Hello,

We build all-terrain vehicles and need a new secondary clutch: the driven pulley of the rubber-belt CVT, on the gearbox input shaft. The present one slips when pulling away and wears out belts at a steady cruise. We need 20,000 a year. It is a mid-range product: cost matters, but a failure on the trail costs us more.

The belt stays: 35 mm wide at its back, 14 mm deep, 26 degrees included, with the cord about 2.5 mm below the back. In low gear the cord must run at a radius of 115 mm or more, and at least 1.7 times its radius at top ratio. The shaft torque reaches 180 N m pulling away and about half that at top ratio. Engine braking brings 60 N m the other way. Speed reaches 7,000 rpm.

The shaft has an ISO 14 spline, 6 x 23 x 26, 69 mm long, up to a shoulder. Behind that it is plain, 32 mm across. One central bolt with a washer holds the clutch. There is room for 300 mm diameter and 190 mm length, from that washer to the gearbox case. Mass: 5.5 kg at most.

It runs under a ducted cover in dust and splashed water, from -25 to 90 C, and nobody will grease it. A rider must be able to change the belt beside the trail with small hand tools, leaving the clutch on its shaft.

Dealers should be able to strip it with their present tool: an M34 x 1.5 drawbar, and a plate with six 6 mm pins on a 62.5 mm circle at 34, 71, 109, 206, 244 and 296 degrees.

We have turning, milling and grinding, and buy from foundries, forges, moulders, press shops, sintering firms, heat treaters, spring makers and the usual catalogues.

Regards

## Design

**What the belt and the vehicle ask**

I size for 200 N m at low gear, 100 N m at top ratio, 8,000 rpm and -30 to 100 C, a little beyond the brief. The belt drives both sheaves, so each takes about half of the torque.

**Decisions**

1. **Squeeze the belt by torque, not by spring alone.** With a friction of 0.3, holding 200 N m at a 130 mm cord radius takes about 2,500 N of axial thrust. A spring alone would have to apply that all the time, including at a light cruise, which is the belt wear complained of. A spring of about 780 N therefore gives the base grip, and a cam turns load into the rest.

2. **Groove and stroke.** The faces lean 13 degrees each. A 265 mm sheave carries the belt's back level with the rim, so the cord runs at 130 mm. Opening by 28 mm lowers the belt by 28 / (2 tan 13) = 60.6 mm, to a cord radius of 69.5 mm and a ratio of 1.87. The required 1.7 would need about 25 mm; the rest is reserve.

3. **Aluminium sheaves.** A plain steel disc of 265 x 5 mm weighs 2.2 kg, so two would use 4.3 kg of the 5.5 allowed. I choose A380 with walls of 4 to 5 mm and ribs or fins behind them. The fins also move cooling air.

4. **Rollers on ramps.** Sliding pads are simpler. At a friction of 0.2 on a ramp of about 47 degrees, though, their thrust would swing from 34% below nominal to 49% above it, depending on the direction of shift. A 22 mm roller on an 8 mm pin reduces the effective friction to 4/11 of that, and the swing to about 15%. Three of them, 120 degrees apart, share the load.

5. **Ramp leads.** The driving ramps climb 360 mm a turn. Half of the torque gives 2π x 100 / 0.36 = 1,745 N. The braking flanks climb 540 mm a turn and give 1,164 N per 100 N m. Each notch has one flank of each kind, so engine braking clamps the belt too.

6. **Compression spring.** Wire of 6.5 mm, 69 mm outside, with 4.5 active coils gives about 16.5 N/mm: 780 N closed and 1,240 N open. Its open length is 65 mm, against about 42 mm solid. It need not wind the cam, because belt drag keeps the rollers on a ramp. As an upper bound for strength I add full cam thrust to the open spring: 1,745 + 1,240, or about 3,000 N.

7. **A long hub nested in the other sheave.** The belt wraps one side only, so 3,000 N acts at about 75 mm radius and tilts the sheave with 225 N m. A hub ending at the belt-side flat would be 32 mm long. After the retaining rings and their margins, 24 mm would remain, too little for two 15 mm bushes. I run the hub 41 mm further, into a recess in the fixed sheave. The bush centres are then 50 mm apart: 225 / 0.050 = 4,500 N each, or 7 MPa on 42 x 15 mm, before the belt's radial pull adds its smaller share. PTFE-lined bushes run dry at that.

8. **A steel post carries everything.** The thrust closes on itself inside the clutch: up through the helix, washer and snap ring, and down through the fixed sheave and its nut. The post is 42CrMo4. Its 41.92 mm journal is larger than the 41.6 mm helix spline, so the bushes pass over the teeth at assembly.

9. **Fixed sheave pressed and clamped.** A knurl carries torque. A KM 8 nut at 200 N m clamps the hub to a 52 mm flange with about 200 / (0.2 x 0.040) = 25 kN. After 3,000 N of belt thrust, 22 kN on the 42 to 52 mm contact ring resists 235 N m before it gapes, against the 225 N m applied.

10. **Phenolic rollers on a cast helix.** Each roller presses with about 860 N over 10 mm of ramp, dry. The phenolic laminate bears on bare aluminium. The bore is 0.22 mm larger than the pin, as room to swell in the wet. At 8,000 rpm a 7 g roller pushes outward with 250 N, so a steel washer keeps it off the cast collar.

11. **Pins that cannot fly out.** A pin of nearly 10 g pulls outward with about 350 N. Its outer 4.5 mm are a press fit, and an M4 screw stands across its way out, 0.5 mm away. The screw threads in below the pin and stops inside the boss, so the belt face has no holes.

12. **Belt change.** Two M6 holes in the fixed sheave face a flat track on the movable one, inside the belt's path. Two M6 x 40 screws from the tool kit, threaded up to the head, open the full 28 mm: with 9 mm of thread and a 1 mm gap, that takes 38 mm.

**Making 20,000 a year**

- Sheaves: pressure die cast with draft and even walls; cone and bore turned in one holding. The movable one has its roller faces milled and pin holes reamed.
- Helix: gravity die cast A356, aged to T6, because its 11 mm wall is thick for pressure die casting; turned, ramps milled, spline broached.
- Post: turned from tube, threaded, knurled, hobbed and broached; journal hardened and ground. Hobbing and broaching are neither in your shop nor among your suppliers, so a source has to be found.
- Rollers: turned from rod, tread and bore together.
- Pins: turned, tapped, case hardened short of the thread, ground.
- Thrust and slip washers: stamped. The helix washer is only 2.9 mm wide for 3 mm of thickness, so it is turned from tube.
- Spring cup: moulded in PA6-GF30. Spring: cold coiled chrome-silicon wire.
- Bought: bushes, lock nut, belt shim, snap rings and pin screws.

**Putting it together**

1. Press the fixed sheave onto the post from the outer end, tighten the nut, and drop the shim on from the other end. One millimetre of shim moves the belt 2.2 mm in radius.
2. Press the bushes into the movable sheave and fit their rings.
3. Hold rollers and washers in the ring pocket, push the pins in from outside, press the last few millimetres, and fit the screws.
4. Slide this half onto the post; add cup, spring and slip washer.
5. Press the helix down with the dealer's tool, notches over the rollers, until it sits 8 mm below its place. Fit washer and snap ring, then release slowly.
6. Balance, then check stroke and force.

**Check against the brief**

- Low-gear cord radius 115 mm: met, 130 mm.
- Radius ratio 1.7: met, 1.87. At full opening 13 of the belt's 14 mm of flank still bear.
- Room 300 x 190 mm: met, 265 x 170 mm at any stroke.
- Mass 5.5 kg: met, 4.6 kg.
- Belt, shaft and dealer's tool: met. The groove is 26 degrees; the 6 x 23 x 26 spline is 70 mm deep for 69, with a 32.4 mm bore behind it for 32; the M34 x 1.5 thread and six 6.5 mm holes match the tool.
- Bolt: open. Its washer must be wider than the post's 27 mm mouth; please tell me its diameter.
- Belt change: met, with two screws and a key.
- Drive torque: not met with the friction of 0.3 I reckon with, either at top ratio or, when roller friction works against the cam, in low gear. The belt needs a friction of 0.30 in low gear and 0.33 at top ratio, at my raised torques; roller friction can raise that by about a tenth. Even your 90 N m needs 0.31 at top ratio, and your 180 N m up to 0.32 in low gear with roller friction. A stronger spring or a shorter drive lead must make this up, and then be tested.
- Belt wear at a steady cruise: to be tested. At top ratio the spring alone squeezes with 1,240 N.
- Engine braking, 60 N m: to be tested; the friction needed is at most about 0.27.
- 7,000 rpm: to be tested by overspeed and balance.
- Temperature: not met in the cold, where the fixed sheave's clamp can go slack.
- Heat, dust and water without grease: to be tested, above all roller and ramp wear.
- Cost: not costed; quotes are needed before release.

**Weak spots**

- The fixed sheave's clamp has little margin. At -30 C its 14 mm hub also shrinks about 0.007 mm more than the steel. Hub and post, taken as plain tubes, give about 0.27 µm per kN, so this can cost up to 26 kN, the whole clamp; thread and flange give too, which lessens the loss. More torque alone is no sure cure. To keep the 24 kN that the tilt and the belt thrust need, the nut would have to clamp with 50 kN, at 400 N m. At 100 C that can grow to 91 kN, or 157 MPa under the nut's face, about where A380 yields. This can't stay: before release the joint must be redesigned, with more spring in the clamp or steel in place of the aluminium hub, and its torque set anew, until it holds 225 N m at -30 C without overloading the hub, the post's flange or the nut when hot. The model doesn't have this change yet. This joint needs a cold test.
- From drive to braking, the movable sheave turns freely through up to 52 degrees in low gear before the other flank bears. The blow on rollers and ramps has yet to be worked out, and must be before release.
- Bush clearance of 0.08 mm lets the rim tilt by about 0.16 mm either way.
- The movable web flexes each turn, by an estimated 55 MPa each way; fatigue is to be tested.

design.py (build123d, millimetres) builds the pieces and their assembly, and ends with product, the parts list, where each made piece names the folder of its shop programs. Its other words: bodies: what moves as one, the first standing still; joins: how the copies of a body hold; joints: a tree, each at 0 in the pose drawn; holds_by: the pair that keeps a setting, or hand, or load; flexible: thin and springy; stops: copies that meet at the end of a range; couples: gears, screws, belts and cables; followers: pushed along until they touch; springs: their two ends; order: each copy with the way it comes from, and how far; show: about six seconds of the product at work; stands: false if it is held, hung or bolted down; mounted: what a wall, door or bench holds; pushed: stays until it is moved on; part_of: the larger machine; yearly: how many are made in a year; spec: the ratings, loads, sizes and flows of such a product; turn: leaves its place by turning; tolerances: datums, sizes and fits that matter, by piece.

FILE: design.py
"""Torque-sensing secondary clutch of a rubber-belt CVT, closed (low gear), its axis along z."""
from math import acos, atan, cos, pi, radians, sin, tan

from build123d import *


# Both sheaves: z = 0 on the flat inside the belt cone, the finned back toward +z
SHEAVE_D, CONE_D, CONE_ANGLE, WALL = 265, 118, 13, 5  # 26 degree groove for a belt 35 wide and 14 deep
RIM_H, RIM_EDGE = 24.5, 1
TRACK_D, TRACK_BORE, TRACK_H, WEB_H, WEB_BLEND = 104, 86, 2.5, 13.5, 6  # the movable web thickens toward its hub and nests in the fixed one
DRAFT, POCKET_DRAFT, BOSS_DRAFT = 1.5, 1, 0.7
BLEND, BOSS_BLEND, FIN_BLEND, CORNER, CHAMFER = 3, 2, 1.2, 1, 0.5
FIN_T = 2.2

# Movable sheave; bosses and pads are placed in fin pitches from each roller
RIM_INNER_D, RIM_FOOT_D, RIM_BLEND = 240, 230, 5
CONE_WALL = 4  # between the fins
FINS = 21
FIN_PITCH = 360 / FINS
FIN_CREST = [(62, 2, 49), (69, 0.3, 37.5), (75.5, -3, 26), (82, -7.5, 20.5), (91, -13, 19.2), (101, -16.3, 19.5), (110, -16, 20.2), (123, -12.5, 23)]
COLLAR_D, COLLAR_BORE, COLLAR_H, COLLAR_BLEND = 132, 126, 42, 4
SCREW_R, SCREW_BOSS_D, BOSS_FOOT = 68.5, 11, 1.5
SCREW_CORE_D, SCREW_CORE_L, TAP_L, TAP_DRILL_L = 5.6, 22, 31.5, 33  # cored from above and tapped under the pin, so the belt face stays whole
EJECTOR_R, EJECTOR_AT = 68, (2, 5)
EJECTOR_BOSS_D, EJECTOR_D = 8.5, 7  # slim enough to freeze sound
PAD_R, PAD_D, PAD_H, PAD_AT = 92, 7.5, 0.4, (1, 4, 6)
HALF_PAD_R, HALF_PAD_D, HALF_PAD_H, HALF_PAD_AT = 110.5, 10.5, 2, (0, 4)
CAVITY_PAD_R, CAVITY_PAD_AT = 97, -2
INNER_WALL_D, INNER_WALL_H, LUG_W = 86, 40, 25
INNER_WALL_BORE = 77
HUB_D, HUB_TOP, HUB_NOSE_D, HUB_NOSE, LAND_D, SPRING_FLOOR = 53, 32, 55, 41, 44.5, -4  # a long hub guides it against the one-sided belt
SEAT_IN, SEAT_OUT = 42.5, 61  # milled faces on both sides of each roller
SEAT_W, SEAT_CORNER, SEAT_FLOOR, SEAT_STOCK = 32, 6, 20, 0.3

# Fixed sheave
RIBS, RIB_CREST = 18, [(25, 0, 56), (45, 1, 42), (70, 6, 30), (95, 13, 24), (129, 13, 22)]
LIP_D, LIP_FOOT_D = 256, 251
FIXED_HUB_D, FIXED_HUB_L, FIXED_BORE, RECESS_D, RECESS_DRAFT, RECESS_PLAY = 55, 14, 41, 57, 2.5, 1
JACK_D, JACK_L, JACK_AT = 6, 9, (12, 192)  # two M6 screws, run in against the web's track, spread the sheaves for a belt change

# Rollers, their pins and screws
ROLLERS = 3
ROLLER_D, ROLLER_W, ROLLER_CHAMFER = 22, 16, 1
ROLLER_BORE, ROLLER_PLAY = 8.2, 0.2  # room to swell in the wet
THRUST_WASHER = (20, 8.3, 2)  # outside, bore, thickness
PIN_D, PIN_H, PIN_MOUTH_D = 8, 32, 8.2
PIN_L, TIP_D, TIP_L, TIP_FIT, TIP_RELIEF = 23.5, 6, 4, 0.01, 1.2  # shut in between its shoulder on the inner wall and the screw
PIN_PLAY, PIN_TIGHT, GRIP_L = 0.02, 0.03, 4.5  # the roller's track slips through the collar; only the outer end is pressed
PULLER_D, PULLER_L, PULLER_DRILL, PULLER_DEPTH = 4, 5, 3.3, 6.5  # M4 in the pin's outer end
SCREW_D, SCREW_PITCH, SCREW_L, HEAD_D, HEAD_H, SOCKET_D = 4, 0.7, 30, 8, 3.1, 3.95  # ISO 14583, T20

# Helix: z = 0 at its mouth
HELIX_D, HELIX_H, SHOULDER_H, FLAT_D = 118.5, 66, 50.5, 79
OPENING_D, OPENING_DEPTH, THROAT_D = 49.5, 3.5, 44.5
SHOULDER_BLEND, FLAT_BLEND, OPENING_BLEND = 3, 4, 1.5
HOLE_D, HOLE_SINK_D, HOLE_CIRCLE, HOLE_AT = 6.5, 7.2, 62.5, (34, 71, 109, 206, 244, 296)  # uneven
MARK_D, MARK_R, MARK_AT = 2, 28, 274
DRIVE_LEAD, BRAKE_LEAD = 360, 540  # mm a turn: ramps of 44 and 55 degrees at the outer face
STROKE, APEX_RISE, CAM_PLAY = 28, 31, 0.05  # the hubs meet before the rollers have risen to the apex
LOBE_GAP, LOBE_EDGE = 1, 1  # at full stroke the lobes' rounded ends stop just over the pocket's floor
HELIX_BORE, CEILING_D, CEILING_H, HELIX_DRAFT = 96, 76, 58, 2
HELIX_HUB_D, PILOT_L, THROAT_FLOOR, END_PLAY = 52.5, 7, 52.5, 0.3
SPIGOT_D, SPIGOT_L = 55.5, 6  # centres the spring and the slip washer
SINK = 8  # the compressor pushes the helix down so far, which lays the retaining ring free

# Post: z = 0 at the outer end, under the mounting bolt's washer; the gearbox shaft enters from the helix's side
NOSE_D, NOSE_SUNK = 38, 6.5
THREAD_D, THREAD_PITCH, POST_BORE = 34, 1.5, 32.4  # M34 x 1.5 for the spring compressor
THREAD_L, RELIEF_D, RELIEF_W = 21, 34.4, 3
FLANGE_D, FLANGE_T, KNURL_TIGHT, LEAD_IN = 52, 4, 0.08, 2  # the fixed sheave is pressed on a knurl and clamped to this flange
NUT_THREAD, NUT_Z, NUT_RELIEF_D, NUT_RELIEF_W = 40, 1, 37.7, 3  # M40 x 1.5
NUT_D, NUT_FACE_D, NUT_H, NUT_SLOT_W, NUT_SLOT_DEPTH = 58, 50, 9, 6, 2.5  # DIN 981 KM 8, tightened to 200 N m
JOURNAL_D, JOURNAL_PLAY, UNDERCUT = 42, 0.08, 0.3
TEETH, MODULE, PRESSURE_ANGLE, SPLINE_L, BACKLASH, TIP_PLAY = 50, 0.8, 25, 11, 0.08, 0.2  # involute spline to the helix
TOOTH_CHAMFER = 1  # on the ends that meet first
SHAFT_KEYS, SHAFT_MINOR, SHAFT_MAJOR, SHAFT_KEY_W, SHAFT_L = 6, 23, 26, 6, 70  # gearbox spline ISO 14, 6 x 23 x 26
HELIX_WASHER = (44, 38.2, 3)  # thick enough to spread a one-sided load
RING, RING_GAP, GROOVE_W = (41.1, 36.5, 1.5), 3, 1.6  # snap ring SW 38

# Inside
BUSH_D, BUSH_L, BUSH_TIGHT, BUSH_CLOSE, BUSH_CHAMFER = 46, 15, 0.08, 0.05, 0.3  # dry and PTFE-lined; the bore closes to size as it is pressed in
BUSH_RING, BUSH_RING_GAP, RING_EDGE = (47.5, 42.9, 1.5), 8, 2  # snap ring SB 46 outboard of each bush
SHIM = (52, 42, 1)  # DIN 988; sets how high the belt rides
SPRING_D, WIRE, COILS, SPRING_FREE = 69, 6.5, 4.5, 140  # 780 N closed and 1240 N open
CUP_D, CUP_BORE, CUP_H, CUP_FLOOR, CUP_WALL = 74.5, 58.5, 7, 2, 2.3  # centres the spring in its pocket
SLIP_WASHER = (72, 55.7, 1)

# Sizes that follow, and heights in the closed clutch
RECESS_DEPTH = HUB_NOSE + FLANGE_T
FIXED_HUB_TOP, JACK_R = RECESS_DEPTH + FIXED_HUB_L, (TRACK_D + TRACK_BORE) / 4
FIXED_Z = NUT_Z + NUT_H + FIXED_HUB_TOP
FLANGE_Z, SHIM_Z = FIXED_Z - RECESS_DEPTH, FIXED_Z - HUB_NOSE
MOVABLE_Z = FIXED_Z + SHIM[2]
HELIX_Z = MOVABLE_Z + WALL + STROKE + LOBE_GAP
POST_L = HELIX_Z + HELIX_H - NOSE_SUNK
BUSH_GROOVES = RING_EDGE - HUB_NOSE, HUB_TOP - RING_EDGE - GROOVE_W
LAND_LOW, LAND_HIGH = BUSH_GROOVES[0] + GROOVE_W + END_PLAY + BUSH_L, BUSH_GROOVES[1] - END_PLAY - BUSH_L
HELIX_HUB_H = MOVABLE_Z + HUB_TOP + STROKE - HELIX_Z  # the hubs meet at full stroke
APEX_H = MOVABLE_Z + PIN_H + APEX_RISE - HELIX_Z
TWIST, APEX_ANGLE = 360 * STROKE / DRIVE_LEAD, 360 * APEX_RISE / DRIVE_LEAD
NOTCH_SPAN = APEX_ANGLE * (1 + DRIVE_LEAD / BRAKE_LEAD)
NOTCH_R, RAMP_DROP = ROLLER_D / 2 + CAM_PLAY, APEX_H + ROLLER_D / 2
KNURL_FOOT = NUT_Z + NUT_H - CHAMFER + NUT_RELIEF_W
JOURNAL_TOP = HELIX_Z + HELIX_HUB_H + PILOT_L
PILOT_TOP = HELIX_HUB_H + PILOT_L + SINK
WASHER_Z = HELIX_Z + THROAT_FLOOR
SPLINE_D, SPLINE_BORE, SPLINE_TOP = MODULE * (TEETH + 2), MODULE * (TEETH - 2), WASHER_Z - CHAMFER
RING_Z = WASHER_Z + HELIX_WASHER[2]
SPRING_Z = MOVABLE_Z + SPRING_FLOOR + CUP_FLOOR
SPRING_L = HELIX_Z + CEILING_H - SLIP_WASHER[2] - SPRING_Z
ROLLER_ANGLES = [360 * k / ROLLERS for k in range(ROLLERS)]
BASE, TOP = (Align.CENTER, Align.CENTER, Align.MIN), (Align.CENTER, Align.CENTER, Align.MAX)


def cone(r):
    """Height of the belt face at radius r."""
    return (r - CONE_D / 2) * tan(radians(CONE_ANGLE))


def back(r):
    """Height of the movable sheave's back at radius r."""
    return cone(r) + CONE_WALL


def lean(height, angle=DRAFT):
    return height * tan(radians(angle))


def by_rollers(r, z, pitches=(0,), tilt=0):
    """Places at radius r and height z, so many fin pitches on from each roller."""
    return [Rot(Z=a + k * FIN_PITCH) * Pos(r, 0, z) * Rot(Y=tilt) for a in ROLLER_ANGLES for k in pitches]


def turned(*corners):
    """A revolve about z through corners (r, z) or (r, z, fillet radius)."""
    with BuildPart(mode=Mode.PRIVATE) as body:
        with BuildSketch(Plane.XZ) as section:
            Polygon(*[corner[:2] for corner in corners], align=None)
            for r, z, radius in (corner for corner in corners if any(corner[2:])):
                fillet(section.vertices().sort_by_distance((r, z, 0))[0], radius)
        revolve(axis=Axis.Z)
    return body.part


def fin(crest):
    """A drafted, round-topped fin that hangs from its crest line."""
    depth = crest[0][2]
    foot = FIN_T / 2 + lean(depth)
    with BuildPart(mode=Mode.PRIVATE) as body:
        with BuildLine() as path:
            Spline(*crest)
        with BuildSketch(Plane(crest[0], x_dir=(0, 1, 0), z_dir=(1, 0, 0))):
            with BuildLine():
                flanks = Polyline((-FIN_T / 2, -FIN_T / 2), (-foot, -depth), (foot, -depth), (FIN_T / 2, -FIN_T / 2))
                TangentArc(flanks @ 1, flanks @ 0, tangent=flanks % 1)
            make_face()
        sweep(path=path.line, normal=(1, 0, 0))
    return body.part


def dish(*corners):
    """A sheave's back from its chamfered edge inward, left solid underneath."""
    edge, under = SHEAVE_D / 2 + WALL, -FIXED_HUB_TOP
    return turned((0, under), (edge, under), (edge, RIM_H - WALL - CHAMFER), (SHEAVE_D / 2 - CHAMFER, RIM_H), *corners)


def belt_face():
    """The corners of the turned cone and rim, from the inside out."""
    return [(CONE_D / 2, 0), (SHEAVE_D / 2, cone(SHEAVE_D / 2), RIM_EDGE), (SHEAVE_D / 2, RIM_H + 1)]


def bore(d, low, high):
    """The corners of a bore with chamfered mouths, from the top down."""
    return [(d / 2 + CHAMFER, high), (d / 2, high - CHAMFER), (d / 2, low + CHAMFER), (d / 2 + CHAMFER, low)]


def movable_casting(*front):
    """The movable sheave's cast back, closed by the corners of its front from the hub's top round to the rim."""
    over, deep = COLLAR_H + 10, COLLAR_H - WALL
    foot = COLLAR_D / 2 + lean(deep, BOSS_DRAFT)
    with BuildPart(mode=Mode.PRIVATE) as casting:
        add(dish((RIM_INNER_D / 2, RIM_H, RIM_BLEND), (RIM_FOOT_D / 2, back(RIM_FOOT_D / 2), RIM_BLEND),
                 (foot, back(foot), COLLAR_BLEND), (COLLAR_D / 2 - lean(over - COLLAR_H, BOSS_DRAFT), over), (0, over)), rotation=(0, 0, FIN_PITCH / 2))
        # Bosses for the screws and the ejectors
        with BuildSketch():
            with Locations(by_rollers(SCREW_R, 0)):
                Circle(SCREW_BOSS_D / 2 + lean(COLLAR_H, BOSS_DRAFT))
            with Locations(by_rollers(EJECTOR_R, 0, EJECTOR_AT)):
                Circle(EJECTOR_BOSS_D / 2 + lean(COLLAR_H, BOSS_DRAFT))
        extrude(amount=over, taper=BOSS_DRAFT)
        fillet(casting.edges(Select.NEW).filter_by_position(Axis.Z, 0, COLLAR_H), BOSS_FOOT)
        # Fins
        with PolarLocations(0, FINS):
            add(fin(FIN_CREST))
        fillet(casting.edges(Select.NEW), FIN_BLEND)
        # Front, top of the collar and spring pocket
        add(turned(*front, (RIM_FOOT_D / 2, COLLAR_H), (INNER_WALL_BORE / 2, COLLAR_H), (INNER_WALL_BORE / 2 - lean(COLLAR_H - SPRING_FLOOR), SPRING_FLOOR, BOSS_BLEND),
                   (HUB_D / 2 + lean(HUB_TOP - SPRING_FLOOR), SPRING_FLOOR, BOSS_BLEND), (HUB_D / 2, HUB_TOP)), mode=Mode.INTERSECT)
        fillet(casting.faces().filter_by(Plane.XY).sort_by(Axis.Z)[-1].outer_wire().edges(), CHAMFER)
        # Ring pocket for the rollers and the helix's lobes, with a flat behind each roller
        with BuildPart(mode=Mode.SUBTRACT):
            add(turned((INNER_WALL_D / 2, COLLAR_H), (INNER_WALL_D / 2 + lean(deep), WALL, BLEND),
                       (COLLAR_BORE / 2 - lean(deep, POCKET_DRAFT), WALL, BOSS_BLEND), (COLLAR_BORE / 2, COLLAR_H)))
            flat = SEAT_OUT - SEAT_STOCK
            with BuildSketch(*[Plane.XZ.rotated((0, 0, a)) for a in ROLLER_ANGLES]) as fill:
                Polygon((HELIX_BORE / 2, 0), (COLLAR_D, 0), (COLLAR_D, COLLAR_H), (flat, COLLAR_H),
                        (flat - lean(deep, POCKET_DRAFT), WALL), (HELIX_BORE / 2, WALL), align=None)
                fillet(fill.vertices().sort_by_distance((flat, WALL, 0))[0], BOSS_BLEND)
            extrude(amount=SEAT_W, both=True, mode=Mode.SUBTRACT)
        # The inner wall steps down between its lugs
        with BuildPart(mode=Mode.SUBTRACT):
            with Locations((0, 0, INNER_WALL_H)):
                Cylinder(HELIX_BORE / 2, COLLAR_H - INNER_WALL_H, align=BASE)
            with BuildSketch(*[Plane.YZ.rotated((0, 0, a)) for a in ROLLER_ANGLES]):
                with Locations((0, COLLAR_H)):
                    Trapezoid(LUG_W + 2 * WALL, WALL, 45, align=(Align.CENTER, Align.MAX))
            extrude(amount=SEAT_OUT, mode=Mode.SUBTRACT)
        # Ejector pads and marks
        cavity_pad = by_rollers(CAVITY_PAD_R, back(CAVITY_PAD_R), [CAVITY_PAD_AT], -CONE_ANGLE)[0]
        with Locations(*by_rollers(PAD_R, back(PAD_R), PAD_AT, -CONE_ANGLE), cavity_pad):
            Cone(PAD_D / 2 + PAD_H, PAD_D / 2, 2 * PAD_H)
        with Locations(by_rollers(HALF_PAD_R, back(HALF_PAD_R), HALF_PAD_AT)):
            Cone(HALF_PAD_D / 2 + PAD_H, HALF_PAD_D / 2, HALF_PAD_H, align=TOP)
        with Locations(by_rollers(EJECTOR_R, COLLAR_H, EJECTOR_AT)):
            Cone((EJECTOR_D - PAD_H) / 2, (EJECTOR_D + PAD_H) / 2, 2 * PAD_H, mode=Mode.SUBTRACT)
        # Cores in the screw bosses
        with Locations(by_rollers(SCREW_R, COLLAR_H)):
            Cone(SCREW_CORE_D / 2 - lean(SCREW_CORE_L), SCREW_CORE_D / 2, SCREW_CORE_L, align=TOP, mode=Mode.SUBTRACT)
    return casting.part


def web(root):
    """The corners (r, depth, fillet radius) of the nesting webs, from the radius root at the hub out to the flat."""
    return [(root, WEB_H, WEB_BLEND), (TRACK_BORE / 2, TRACK_H, BLEND), (TRACK_D / 2, TRACK_H, BOSS_BLEND), (TRACK_D / 2 + BLEND, 0, BOSS_BLEND)]


def hub_nose(stock=0):
    """The corners of the movable hub's nose and web, from its faced end to the flat."""
    nose = HUB_NOSE_D / 2
    return [(nose - CHAMFER - stock, -HUB_NOSE - stock), (nose, CHAMFER - HUB_NOSE),
            *[(r, -depth, radius) for r, depth, radius in web(nose + lean(HUB_NOSE - WEB_H, POCKET_DRAFT))]]


def make_movable_sheave():
    mouths = bore(BUSH_D, -HUB_NOSE, HUB_TOP)
    land = [(BUSH_D / 2, LAND_HIGH), (LAND_D / 2, LAND_HIGH), (LAND_D / 2, LAND_LOW), (BUSH_D / 2, LAND_LOW)]
    with BuildPart() as sheave:
        add(movable_casting(*mouths[:2], *land, *mouths[2:], *hub_nose(), *belt_face()))
        with Locations([(0, 0, z) for z in BUSH_GROOVES]):
            Cylinder(BUSH_RING[0] / 2, GROOVE_W, align=BASE, mode=Mode.SUBTRACT)
        with BuildSketch(Plane.XY.offset(SEAT_FLOOR)):
            with PolarLocations((SEAT_IN + SEAT_OUT) / 2, ROLLERS):
                RectangleRounded(SEAT_OUT - SEAT_IN, SEAT_W, SEAT_CORNER)
        extrude(amount=COLLAR_H, mode=Mode.SUBTRACT)
        for size, start in ((PIN_MOUTH_D, SEAT_IN + PIN_L), (PIN_D, HELIX_BORE / 2), (TIP_D, SPRING_D / 2)):
            with Locations(by_rollers(start, PIN_H, tilt=90)):
                Cylinder(size / 2, SCREW_R + SCREW_BOSS_D - start, align=BASE, mode=Mode.SUBTRACT)
        with Locations(by_rollers(SCREW_R, COLLAR_H)):
            Hole(SCREW_D / 2, TAP_L)
            Hole((SCREW_D - SCREW_PITCH) / 2, TAP_DRILL_L)
    return sheave.part


def fixed_casting(hub_top, *front):
    """The fixed sheave's ribbed back, closed in the same way."""
    over, waist, shelf = FIXED_HUB_TOP + WALL, RECESS_D / 2 + WALL, TRACK_H + JACK_L
    with BuildPart(mode=Mode.PRIVATE) as casting:
        add(dish((LIP_D / 2, RIM_H, BOSS_BLEND), (LIP_FOOT_D / 2, cone(LIP_FOOT_D / 2) + WALL, BLEND), (CONE_D / 2, WALL, WEB_BLEND),
                 (TRACK_D / 2, shelf, BLEND), (TRACK_BORE / 2 - CORNER, shelf, BLEND), (waist + lean(RECESS_DEPTH - WEB_H, RECESS_DRAFT), WEB_H + BLEND, WEB_BLEND),
                 (waist, RECESS_DEPTH - CORNER, RIM_BLEND), (FIXED_HUB_D / 2 + CHAMFER, RECESS_DEPTH + WALL + CORNER, RIM_BLEND),
                 (FIXED_HUB_D / 2, over), (0, over)), rotation=(0, 0, -FIN_PITCH / 3))
        with PolarLocations(0, RIBS):
            add(fin(RIB_CREST))
        fillet(casting.edges(Select.NEW), FIN_BLEND)
        add(turned(*front, (CONE_D / 2, hub_top)), mode=Mode.INTERSECT)
    return casting.part


def recess(stock=0):
    """The corners of the fixed sheave's room for the movable hub and web, from its floor to the flat."""
    root = RECESS_D / 2 + lean(RECESS_DEPTH - WEB_H, RECESS_DRAFT) - RECESS_PLAY
    return [(RECESS_D / 2 - stock, RECESS_DEPTH - stock, BOSS_BLEND), *[(r + RECESS_PLAY - stock, depth - stock, radius) for r, depth, radius in web(root)]]


def make_fixed_sheave():
    with BuildPart() as sheave:
        add(fixed_casting(FIXED_HUB_TOP, *bore(FIXED_BORE, RECESS_DEPTH, FIXED_HUB_TOP), *recess(), *belt_face()))
        with Locations([Rot(Z=a) * Pos(JACK_R, 0) for a in JACK_AT]):
            Hole(JACK_D / 2)
    return sheave.part


def ramp_point(s, lead, drop, radius, swing=None):
    """Where a roller touches a notch that lies on +x: at s along the roller's axis, with its centre so far below the apex.
    lead is + on the drive ramp and - on the braking ramp; swing, 0 to 1, goes round the apex from one to the other."""
    slope = lambda mm_a_turn: atan(mm_a_turn / (2 * pi * s))
    tilt = slope(lead) if swing is None else slope(DRIVE_LEAD) * (1 - swing) - slope(BRAKE_LEAD) * swing
    return Vector(s, -radius * sin(tilt), APEX_H - drop + radius * cos(tilt)).rotate(Axis.Z, -360 * drop / lead)


def notch(radius):
    """The room that a roller sweeps up the drive ramp, round the apex and down the braking ramp."""
    steps = [k / 8 for k in range(9)]
    drive = [(DRIVE_LEAD, RAMP_DROP * t, radius) for t in steps]
    apex = [(DRIVE_LEAD, 0, radius, t) for t in steps]
    brake = [(-BRAKE_LEAD, RAMP_DROP * t, radius) for t in steps]
    with BuildPart(mode=Mode.PRIVATE) as room:
        for run in (drive, apex, brake):
            lines = [[ramp_point(s, *at) for s in (HELIX_BORE / 2 - BLEND, HELIX_D / 2 + BLEND)] for at in run]
            loft([Face(Wire.make_polygon([a, b, (b.X, b.Y, -ROLLER_D), (a.X, a.Y, -ROLLER_D)])) for a, b in lines])
    return room.part

def helix_inside(stock=0):
    """The corners of the helix's inside, from its mouth over the spring's milled seat to the end of its hub."""
    seat, step = CEILING_H - stock, CEILING_H - SPIGOT_L
    return [(HELIX_BORE / 2 + lean(stock, HELIX_DRAFT), -stock), (HELIX_BORE / 2 - lean(SHOULDER_H - WALL, HELIX_DRAFT), SHOULDER_H - WALL, FLAT_BLEND),
            (CEILING_D / 2, CEILING_H - BLEND), (CEILING_D / 2 - stock, seat, stock), (SPIGOT_D / 2 + stock, seat, stock), (SPIGOT_D / 2 + stock / 2, step + stock),
            (HELIX_HUB_D / 2, step - BLEND, BLEND), (HELIX_HUB_D / 2 - lean(step - BLEND - HELIX_HUB_H + stock, HELIX_DRAFT), HELIX_HUB_H - stock)]

def flank(tip_d, thinner=0):
    """Root, pitch point and tip of the involute flank of a spline tooth on +x."""
    pitch_d = MODULE * TEETH
    involute = lambda d: tan(angle := acos(pitch_d * cos(radians(PRESSURE_ANGLE)) / d)) - angle
    half = lambda d: (pi * MODULE / 2 - thinner) / pitch_d + involute(pitch_d) - involute(d)
    return [(d / 2 * cos(half(d)), d / 2 * sin(half(d))) for d in (NOSE_D - TIP_PLAY, pitch_d, tip_d)]


def spline_teeth(side, length):
    other = [(x, -y) for x, y in side]
    with BuildPart(mode=Mode.PRIVATE) as teeth:
        with BuildSketch(mode=Mode.PRIVATE) as tooth:
            with BuildLine():
                ThreePointArc(*other)
                Line(other[-1], side[-1])
                ThreePointArc(*side[::-1])
                Line(side[0], other[0])
            make_face()
        with BuildSketch():
            with PolarLocations(0, TEETH):
                add(tooth.sketch)
        extrude(amount=length, dir=(0, 0, 1))
    return teeth.part


def make_helix():
    step, core = HELIX_H - OPENING_DEPTH, SPLINE_BORE / 2
    with BuildPart() as helix:
        add(turned(*helix_inside(),
                   (JOURNAL_D / 2 + CHAMFER, HELIX_HUB_H), (JOURNAL_D / 2, HELIX_HUB_H + CHAMFER), (JOURNAL_D / 2, PILOT_TOP),  # pilot
                   (core + TOOTH_CHAMFER, PILOT_TOP), (core, PILOT_TOP + TOOTH_CHAMFER), (core, THROAT_FLOOR),  # spline
                   (THROAT_D / 2, THROAT_FLOOR), (THROAT_D / 2, step - CHAMFER), (THROAT_D / 2 + CHAMFER, step),  # stepped opening
                   (OPENING_D / 2, step, OPENING_BLEND), (OPENING_D / 2, HELIX_H, CHAMFER),
                   (FLAT_D / 2, HELIX_H, FLAT_BLEND), (HELIX_D / 2, SHOULDER_H, SHOULDER_BLEND), (HELIX_D / 2, 0)))  # outside
        with PolarLocations(0, ROLLERS, APEX_ANGLE):
            add(notch(NOTCH_R), mode=Mode.SUBTRACT)
        fillet(helix.edges().group_by(Axis.Z)[0].filter_by(GeomType.CIRCLE, reverse=True), LOBE_EDGE)
        add(spline_teeth(flank(SPLINE_D + TIP_PLAY), HELIX_H), mode=Mode.SUBTRACT)
        with Locations([Rot(Z=a) * Pos(HOLE_CIRCLE / 2, 0, HELIX_H) for a in HOLE_AT]):
            CounterSinkHole(HOLE_D / 2, HOLE_SINK_D / 2, counter_sink_angle=90)
        with Locations(Rot(Z=MARK_AT) * Pos(MARK_R, 0, HELIX_H)):  # index mark over a notch
            Cone(0, MARK_D / 2, MARK_D / 2, align=TOP, mode=Mode.SUBTRACT)
    return helix.part


def make_post():
    flange, seat, journal, nose = FLANGE_D / 2, (FIXED_BORE + KNURL_TIGHT) / 2, (JOURNAL_D - JOURNAL_PLAY) / 2, NOSE_D / 2
    groove, relief, hollow, major = RING_Z + RING[2], POST_L - THREAD_L, POST_BORE / 2, THREAD_D / 2
    nut, neck, mouth, tip = NUT_THREAD / 2, NUT_RELIEF_D / 2, SHAFT_MAJOR / 2 + CHAMFER, SPLINE_D / 2
    with BuildPart() as post:
        add(turned((mouth, 0), (nut - NUT_Z, 0), (nut, NUT_Z), (nut, KNURL_FOOT - NUT_RELIEF_W),  # nut's thread
                   (neck, KNURL_FOOT - NUT_RELIEF_W), (neck, KNURL_FOOT),  # its relief
                   (seat - CHAMFER, KNURL_FOOT), (seat, KNURL_FOOT + 2 * CHAMFER), (seat, FLANGE_Z, 0.4),  # knurled seat, drawn plain
                   (flange, FLANGE_Z), (flange, SHIM_Z),  # flange
                   (journal - UNDERCUT, SHIM_Z), (journal - UNDERCUT, SHIM_Z + GROOVE_W), (journal, SHIM_Z + GROOVE_W),  # grinding relief
                   (journal, JOURNAL_TOP - 2 * CHAMFER), (journal - CHAMFER, JOURNAL_TOP), (nose, JOURNAL_TOP),  # journal
                   (nose, groove - GROOVE_W), (RING[1] / 2, groove - GROOVE_W), (RING[1] / 2, groove), (nose, groove),  # ring groove
                   (nose, POST_L - CHAMFER), (nose - CHAMFER / 2, POST_L), (RELIEF_D / 2, POST_L), (hollow, POST_L - 2 * CHAMFER),  # mouth
                   (hollow, relief), (RELIEF_D / 2, relief), (RELIEF_D / 2, relief - RELIEF_W), (hollow, relief - RELIEF_W),  # thread relief
                   (hollow, SHAFT_L, CORNER), (SHAFT_MINOR / 2 + CHAMFER, SHAFT_L),  # shoulder for the gearbox shaft
                   (SHAFT_MINOR / 2, SHAFT_L - LEAD_IN), (SHAFT_MINOR / 2, LEAD_IN)))
        with BuildPart():  # helix's spline
            with Locations((0, 0, SPLINE_TOP - SPLINE_L)):
                add(spline_teeth(flank(SPLINE_D, BACKLASH), SPLINE_L))
            add(turned((tip - TOOTH_CHAMFER, SPLINE_TOP), (tip + TOOTH_CHAMFER, SPLINE_TOP), (tip + TOOTH_CHAMFER, SPLINE_TOP - 2 * TOOTH_CHAMFER)), mode=Mode.SUBTRACT)
        with BuildSketch():  # gearbox spline
            with PolarLocations(SHAFT_MINOR / 2, SHAFT_KEYS):
                Rectangle(SHAFT_KEY_W, SHAFT_KEY_W)
            Circle(SHAFT_MAJOR / 2, mode=Mode.INTERSECT)
        extrude(amount=SHAFT_L, mode=Mode.SUBTRACT)
        with BuildPart(mode=Mode.PRIVATE) as turn:  # one turn of the thread's groove
            with BuildLine() as path:
                Helix(THREAD_PITCH, THREAD_PITCH, major)
            with BuildSketch(Plane.XZ):
                root, deep = THREAD_PITCH / 16, 0.6 * THREAD_PITCH
                Polygon((major, -root), (major, root), (major - deep, root + lean(deep, 30)), (major - deep, -root - lean(deep, 30)), align=None)
            sweep(path=path.line, is_frenet=True)
        for k in range(round(THREAD_L / THREAD_PITCH) + 2):
            add(Pos(Z=POST_L - k * THREAD_PITCH) * turn.part, mode=Mode.SUBTRACT)
    return post.part


def make_lock_nut():
    with BuildPart() as nut:
        add(turned((NUT_THREAD / 2, 0), (NUT_D / 2, 0), (NUT_D / 2, NUT_H - lean((NUT_D - NUT_FACE_D) / 2, 30)), (NUT_FACE_D / 2, NUT_H), (NUT_THREAD / 2, NUT_H)))
        with PolarLocations(NUT_D / 2, 4):
            Box(2 * NUT_SLOT_DEPTH, NUT_SLOT_W, 2 * NUT_H, mode=Mode.SUBTRACT)
    return nut.part


def make_bush():
    with BuildPart() as bush:
        Cylinder((BUSH_D + BUSH_TIGHT) / 2, BUSH_L, align=BASE)
        Hole((JOURNAL_D + BUSH_CLOSE) / 2)
        chamfer(bush.edges().filter_by(GeomType.CIRCLE), BUSH_CHAMFER)
    return bush.part


def make_roller():
    with BuildPart() as roller:
        Cylinder(ROLLER_D / 2, ROLLER_W, align=BASE)
        chamfer(roller.edges().filter_by(GeomType.CIRCLE), ROLLER_CHAMFER)
        Hole(ROLLER_BORE / 2)
    return roller.part


def pin_outline(stock=0):
    """The corners of a roller pin from its tip, through the grinding relief, to its outer end at z = 0."""
    grip, body, tip, end = (PIN_D + PIN_TIGHT) / 2, (PIN_D - PIN_PLAY) / 2, (TIP_D - TIP_FIT) / 2, -PIN_L - TIP_L
    return [(tip - CHAMFER, end), (tip + stock, end + CHAMFER + stock), (tip + stock, -PIN_L - TIP_RELIEF - 2 * stock),
            (tip - UNDERCUT, 2 * UNDERCUT - PIN_L - TIP_RELIEF), (tip - UNDERCUT, -PIN_L, CHAMFER),
            (body - UNDERCUT, -PIN_L), (body + stock, UNDERCUT + stock - PIN_L), (body + stock, -GRIP_L - UNDERCUT),
            (grip + stock, -GRIP_L), (grip + stock, -CHAMFER - stock), (grip - CHAMFER, 0)]


def make_roller_pin():
    with BuildPart() as pin:
        add(turned((0, -PIN_L - TIP_L), *pin_outline(), (0, 0)))
        Hole(PULLER_D / 2, PULLER_L)
        Hole(PULLER_DRILL / 2, PULLER_DEPTH)
    return pin.part


def ring(outside, inside, height):
    with BuildPart(mode=Mode.PRIVATE) as body:
        Cylinder(outside / 2, height, align=BASE)
        Hole(inside / 2)
    return body.part


def make_thrust_washer():
    return ring(*THRUST_WASHER)


def make_slip_washer():
    return ring(*SLIP_WASHER)


def make_helix_washer():
    return ring(*HELIX_WASHER)


def make_belt_shim():
    return ring(*SHIM)


def make_spring():
    return ring(SPRING_D, SPRING_D - 2 * WIRE, SPRING_L)  # the room that the coils take


def make_spring_cup():
    foot = CUP_D / 2 - lean(CUP_H)
    with BuildPart() as cup:
        add(turned((CUP_BORE / 2, CUP_FLOOR / 2), ((CUP_BORE + CUP_FLOOR) / 2, 0), (foot, 0, BOSS_BLEND), (CUP_D / 2, CUP_H), (CUP_D / 2 - CUP_WALL, CUP_H),
                   (foot - CUP_WALL, CUP_FLOOR, 0.4), (CUP_BORE / 2 + lean(CUP_FLOOR), CUP_FLOOR)))
    return cup.part


def snap_ring(sizes, gap):
    with BuildPart() as clip:
        add(ring(*sizes))
        with Locations((0, -sizes[1] / 2)):
            Box(gap, sizes[1], sizes[1], mode=Mode.SUBTRACT)
    return clip.part


def make_retaining_ring():
    return snap_ring(RING, RING_GAP)


def make_bush_ring():
    return snap_ring(BUSH_RING, BUSH_RING_GAP)


def make_pin_screw():
    with BuildPart() as screw:
        Cylinder(HEAD_D / 2, HEAD_H, align=BASE)
        Cylinder(SCREW_D / 2, SCREW_L, align=TOP)
        fillet(screw.edges().sort_by(Axis.Z)[-1], HEAD_H / 2)
        chamfer(screw.edges().sort_by(Axis.Z)[0], CHAMFER)
        with BuildSketch(Plane.XY.offset(HEAD_H)):  # six-lobed socket
            Circle(SOCKET_D / 2)
            with PolarLocations(SOCKET_D / 2, 6):
                Circle(SOCKET_D / 7, mode=Mode.SUBTRACT)
        extrude(amount=-HEAD_H / 2, mode=Mode.SUBTRACT)
    return screw.part


def on_pins(r):
    """Places on the three pins' axes, z pointing outward."""
    return by_rollers(r, MOVABLE_Z + PIN_H, tilt=90)


if __name__ == "__main__":
    bush, roller, thrust_washer, pin, screw = make_bush(), make_roller(), make_thrust_washer(), make_roller_pin(), make_pin_screw()
    assembly = Compound(children=[
        Location((0, 0, 0)) * make_post(),  # Post-1
        Location((0, 0, FIXED_Z), (180, 0, 0)) * make_fixed_sheave(),  # Fixed sheave-1
        Location((0, 0, NUT_Z)) * make_lock_nut(),  # Lock nut-1
        Location((0, 0, SHIM_Z)) * make_belt_shim(),  # Belt shim-1
        Location((0, 0, MOVABLE_Z)) * make_movable_sheave(),  # Movable sheave-1
        Location((0, 0, MOVABLE_Z + LAND_LOW - BUSH_L)) * bush,  # Bush-1
        Location((0, 0, MOVABLE_Z + LAND_HIGH)) * bush,  # Bush-2
        *[Location((0, 0, MOVABLE_Z + z)) * make_bush_ring() for z in BUSH_GROOVES],  # Bush ring
        *[place * roller for place in on_pins(SEAT_IN + ROLLER_PLAY)],  # Roller
        *[place * thrust_washer for place in on_pins(SEAT_OUT - THRUST_WASHER[2])],  # Thrust washer
        *[place * pin for place in on_pins(SEAT_IN + PIN_L)],  # Roller pin
        *[place * screw for place in by_rollers(SCREW_R, MOVABLE_Z + COLLAR_H)],  # Pin screw
        Location((0, 0, MOVABLE_Z + SPRING_FLOOR)) * make_spring_cup(),  # Spring cup-1
        Location((0, 0, SPRING_Z)) * make_spring(),  # Spring-1
        Location((0, 0, SPRING_Z + SPRING_L)) * make_slip_washer(),  # Slip washer-1
        Location((0, 0, HELIX_Z)) * make_helix(),  # Helix-1
        Location((0, 0, WASHER_Z)) * make_helix_washer(),  # Helix washer-1
        Location((0, 0, RING_Z)) * make_retaining_ring(),  # Retaining ring-1
    ])

TORQUE, BELT_THRUST, THRUST_R = 200, 3000, 75  # N m, half of it through the rollers; N from spring and cam; where the belt's wrap centres that
UP, DOWN = [0, 0, 1], [0, 0, -1]
OUTWARD = {n: [cos(radians(a)), sin(radians(a)), 0] for n, a in enumerate(ROLLER_ANGLES, 1)}
product = {
    "name": "CVT secondary clutch",
    "yearly": 20000,
    "part_of": "belt transmission of an all-terrain vehicle",
    "pieces": {
        "Post": {"folder": "post", "material": "alloy steel 42CrMo4", "finish": "blackened steel"},
        "Fixed sheave": {"folder": "fixed_sheave", "material": "aluminium A380", "finish": "aluminium"},
        "Movable sheave": {"folder": "movable_sheave", "material": "aluminium A380", "finish": "#8b8d92 aluminium"},
        "Helix": {"folder": "helix", "material": "aluminium A356", "finish": "aluminium"},  # aged to T6
        "Roller": {"folder": "roller", "material": "phenolic laminate", "finish": "#6b3410 plastic"},
        "Roller pin": {"folder": "roller_pin", "material": "case-hardening steel 16MnCr5", "finish": "steel"},
        "Thrust washer": {"folder": "thrust_washer", "material": "spring steel", "finish": "blackened steel"},
        "Spring cup": {"folder": "spring_cup", "material": "PA6-GF30", "finish": "black plastic"},
        "Spring": {"folder": "spring", "material": "spring steel", "finish": "black paint"},  # chrome-silicon wire
        "Slip washer": {"folder": "slip_washer", "material": "spring steel", "finish": "blackened steel"},
        "Helix washer": {"folder": "helix_washer", "material": "alloy steel 42CrMo4", "finish": "blackened steel"},
        "Bush": {"bought": f"dry plain bearing bush, PTFE-lined, {JOURNAL_D} x {BUSH_D} x {BUSH_L}", "material": "steel, PTFE-lined", "finish": "dark grey plastic", "grams": 30},
        "Lock nut": {"bought": f"slotted lock nut DIN 981 KM 8, M{NUT_THREAD}x{THREAD_PITCH}, with thread lock", "material": "steel", "finish": "zinc steel", "grams": 85,
                     "threads": [{"male": False, "d": NUT_THREAD, "pitch": THREAD_PITCH, "from": [0, 0, 0], "to": [0, 0, NUT_H]}]},
        "Belt shim": {"bought": "shim ring DIN 988 42 x 52 x 1", "material": "steel", "finish": "steel", "grams": 6},
        "Retaining ring": {"bought": "snap ring (circlip) SW 38", "material": "spring steel", "finish": "blackened steel", "grams": 3, "flexible": True},
        "Bush ring": {"bought": "snap ring (circlip) for bores SB 46", "material": "spring steel", "finish": "blackened steel", "grams": 4, "flexible": True},
        "Pin screw": {"bought": f"pan head screw ISO 14583 M{SCREW_D}x{SCREW_L}, class 8.8, precoated with thread lock", "material": "steel", "finish": "zinc steel", "grams": 3,
                      "threads": [{"male": True, "d": SCREW_D, "pitch": SCREW_PITCH, "from": [0, 0, 0], "to": [0, 0, -SCREW_L]}]},
    },
    # Spring, cup, washers, rings and shim are free to slip round; each is listed with a piece that it lies on
    "bodies": {
        "post": ["Post-1", "Fixed sheave-1", "Lock nut-1", "Belt shim-1", "Spring-1", "Slip washer-1", "Helix-1", "Helix washer-1", "Retaining ring-1"],
        "sheave": ["Movable sheave-1", "Bush-1", "Bush-2", "Bush ring-1", "Bush ring-2", "Spring cup-1",
                   *[f"{piece}-{n}" for piece in ("Roller pin", "Thrust washer", "Pin screw") for n in OUTWARD]],
        **{f"roller {n}": [f"Roller-{n}"] for n in OUTWARD},
    },
    "joins": [["Fixed sheave-1", "Post-1", "press"], ["Bush-1", "Movable sheave-1", "press"], ["Bush-2", "Movable sheave-1", "press"],
              *[[f"Roller pin-{n}", "Movable sheave-1", "press"] for n in OUTWARD], ["Retaining ring-1", "Post-1", "snap"],
              ["Bush ring-1", "Movable sheave-1", "snap"], ["Bush ring-2", "Movable sheave-1", "snap"]],
    "joints": [
        {"name": "shift", "type": "turn-slide", "on": "post", "moves": "sheave", "at": [0, 0, MOVABLE_Z], "axis": UP,
         "range": {"slide": [0, STROKE], "turn": [0, NOTCH_SPAN]}, "holds_by": "load"},
        *[{"name": f"roll {n}", "type": "hinge", "on": "sheave", "moves": f"roller {n}", "at": list(place.position), "axis": OUTWARD[n]}
          for n, place in enumerate(on_pins(SEAT_IN + ROLLER_W / 2), 1)],
    ],
    "stops": [{"joint": "shift.slide", "at": 0, "between": ["Movable sheave-1", "Belt shim-1"]},
              {"joint": "shift.slide", "at": STROKE, "between": ["Movable sheave-1", "Helix-1"]}],
    # The spring only closes the sheave. The vehicle's belt wedges it open, and the ramps then push the rollers round;
    # on the way back the belt's drag keeps them on the drive ramps
    "followers": [{"joint": "shift.turn", "between": ["Roller-1", "Helix-1"], "pushed": True}],
    "couples": [{"follows": f"roll {n}", "drive": "shift.slide", "friction": True, "between": [f"Roller-{n}", "Helix-1"]} for n in OUTWARD],
    "springs": [{"copy": "Spring-1", "from": ["sheave", [0, 0, SPRING_Z]], "to": ["post", [0, 0, SPRING_Z + SPRING_L]]}],
    "order": [
        {"put": ["Post-1"]},
        *[{"put": [copy], "from": DOWN, "travel": FIXED_Z + WALL} for copy in ("Fixed sheave-1", "Lock nut-1")],
        {"put": ["Belt shim-1"], "from": UP, "travel": POST_L},
        {"group": "movable half", "steps": [
            {"put": ["Movable sheave-1"]},
            *[{"put": [copy], "from": DOWN, "travel": 35} for copy in ("Bush-1", "Bush ring-1")],
            *[{"put": [copy], "from": UP, "travel": 35} for copy in ("Bush-2", "Bush ring-2")],
            {"put": [f"Roller-{n}" for n in OUTWARD], "from": UP, "travel": 30},  # held in a jig with their washers until the pins pass
            {"put": [f"Thrust washer-{n}" for n in OUTWARD], "from": UP, "travel": 30},
            *[{"put": [f"Roller pin-{n}"], "from": way, "travel": 100} for n, way in OUTWARD.items()],
            {"put": [f"Pin screw-{n}" for n in OUTWARD], "from": UP, "travel": 20},
        ]},
        *[{"put": [copy], "from": UP, "travel": POST_L} for copy in ("@movable half", "Spring cup-1", "Spring-1", "Slip washer-1", "Helix-1")],
        *[{"put": [copy], "from": UP, "travel": 20} for copy in ("Helix washer-1", "Retaining ring-1")],  # a fixture holds the helix down on the spring
        # The finished clutch is balanced by drilling, which is left out
    ],
    "show": [{"move": {"shift.slide": STROKE, "shift.turn": TWIST}, "seconds": 2},  # upshift
             {"move": {"shift.slide": STROKE / 3, "shift.turn": TWIST / 3}, "seconds": 1},  # backshift under load
             {"move": {"shift.slide": STROKE, "shift.turn": TWIST}, "seconds": 1},
             {"move": {"shift.slide": 0, "shift.turn": 0}, "seconds": 2}],  # spring and ramps return it to low gear
    "tolerances": {
        "Movable sheave": {"datums": [[(BUSH_D + HUB_NOSE_D) / 4, 0, -HUB_NOSE], [BUSH_D / 2, 0, LAND_LOW - BUSH_L / 2]],
                           "features": [{"at": [BUSH_D / 2, 0, z], "size": "H7"} for z in (LAND_LOW - BUSH_L / 2, LAND_HIGH + BUSH_L / 2)]},
        "Fixed sheave": {"features": [{"at": [FIXED_BORE / 2, 0, (RECESS_DEPTH + FIXED_HUB_TOP) / 2], "size": "H7"}]},
    },
    "stands": False,
    "mounted": ["Post-1"],
    "spec": {"size": [SHEAVE_D, SHEAVE_D, HELIX_Z + HELIX_H], "grams": 4600, "use": "vehicle", "celsius": [-30, 100], "rpm": 8000,
             "loads": [{"on": "Movable sheave-1", "newtons": BELT_THRUST, "way": UP, "at": [THRUST_R, 0, MOVABLE_Z + cone(THRUST_R)]},
                       {"on": "Fixed sheave-1", "newtons": BELT_THRUST, "way": DOWN, "at": [THRUST_R, 0, FIXED_Z - cone(THRUST_R)]},
                       {"joint": "shift.turn", "newton_metres": TORQUE / 2}]},
}
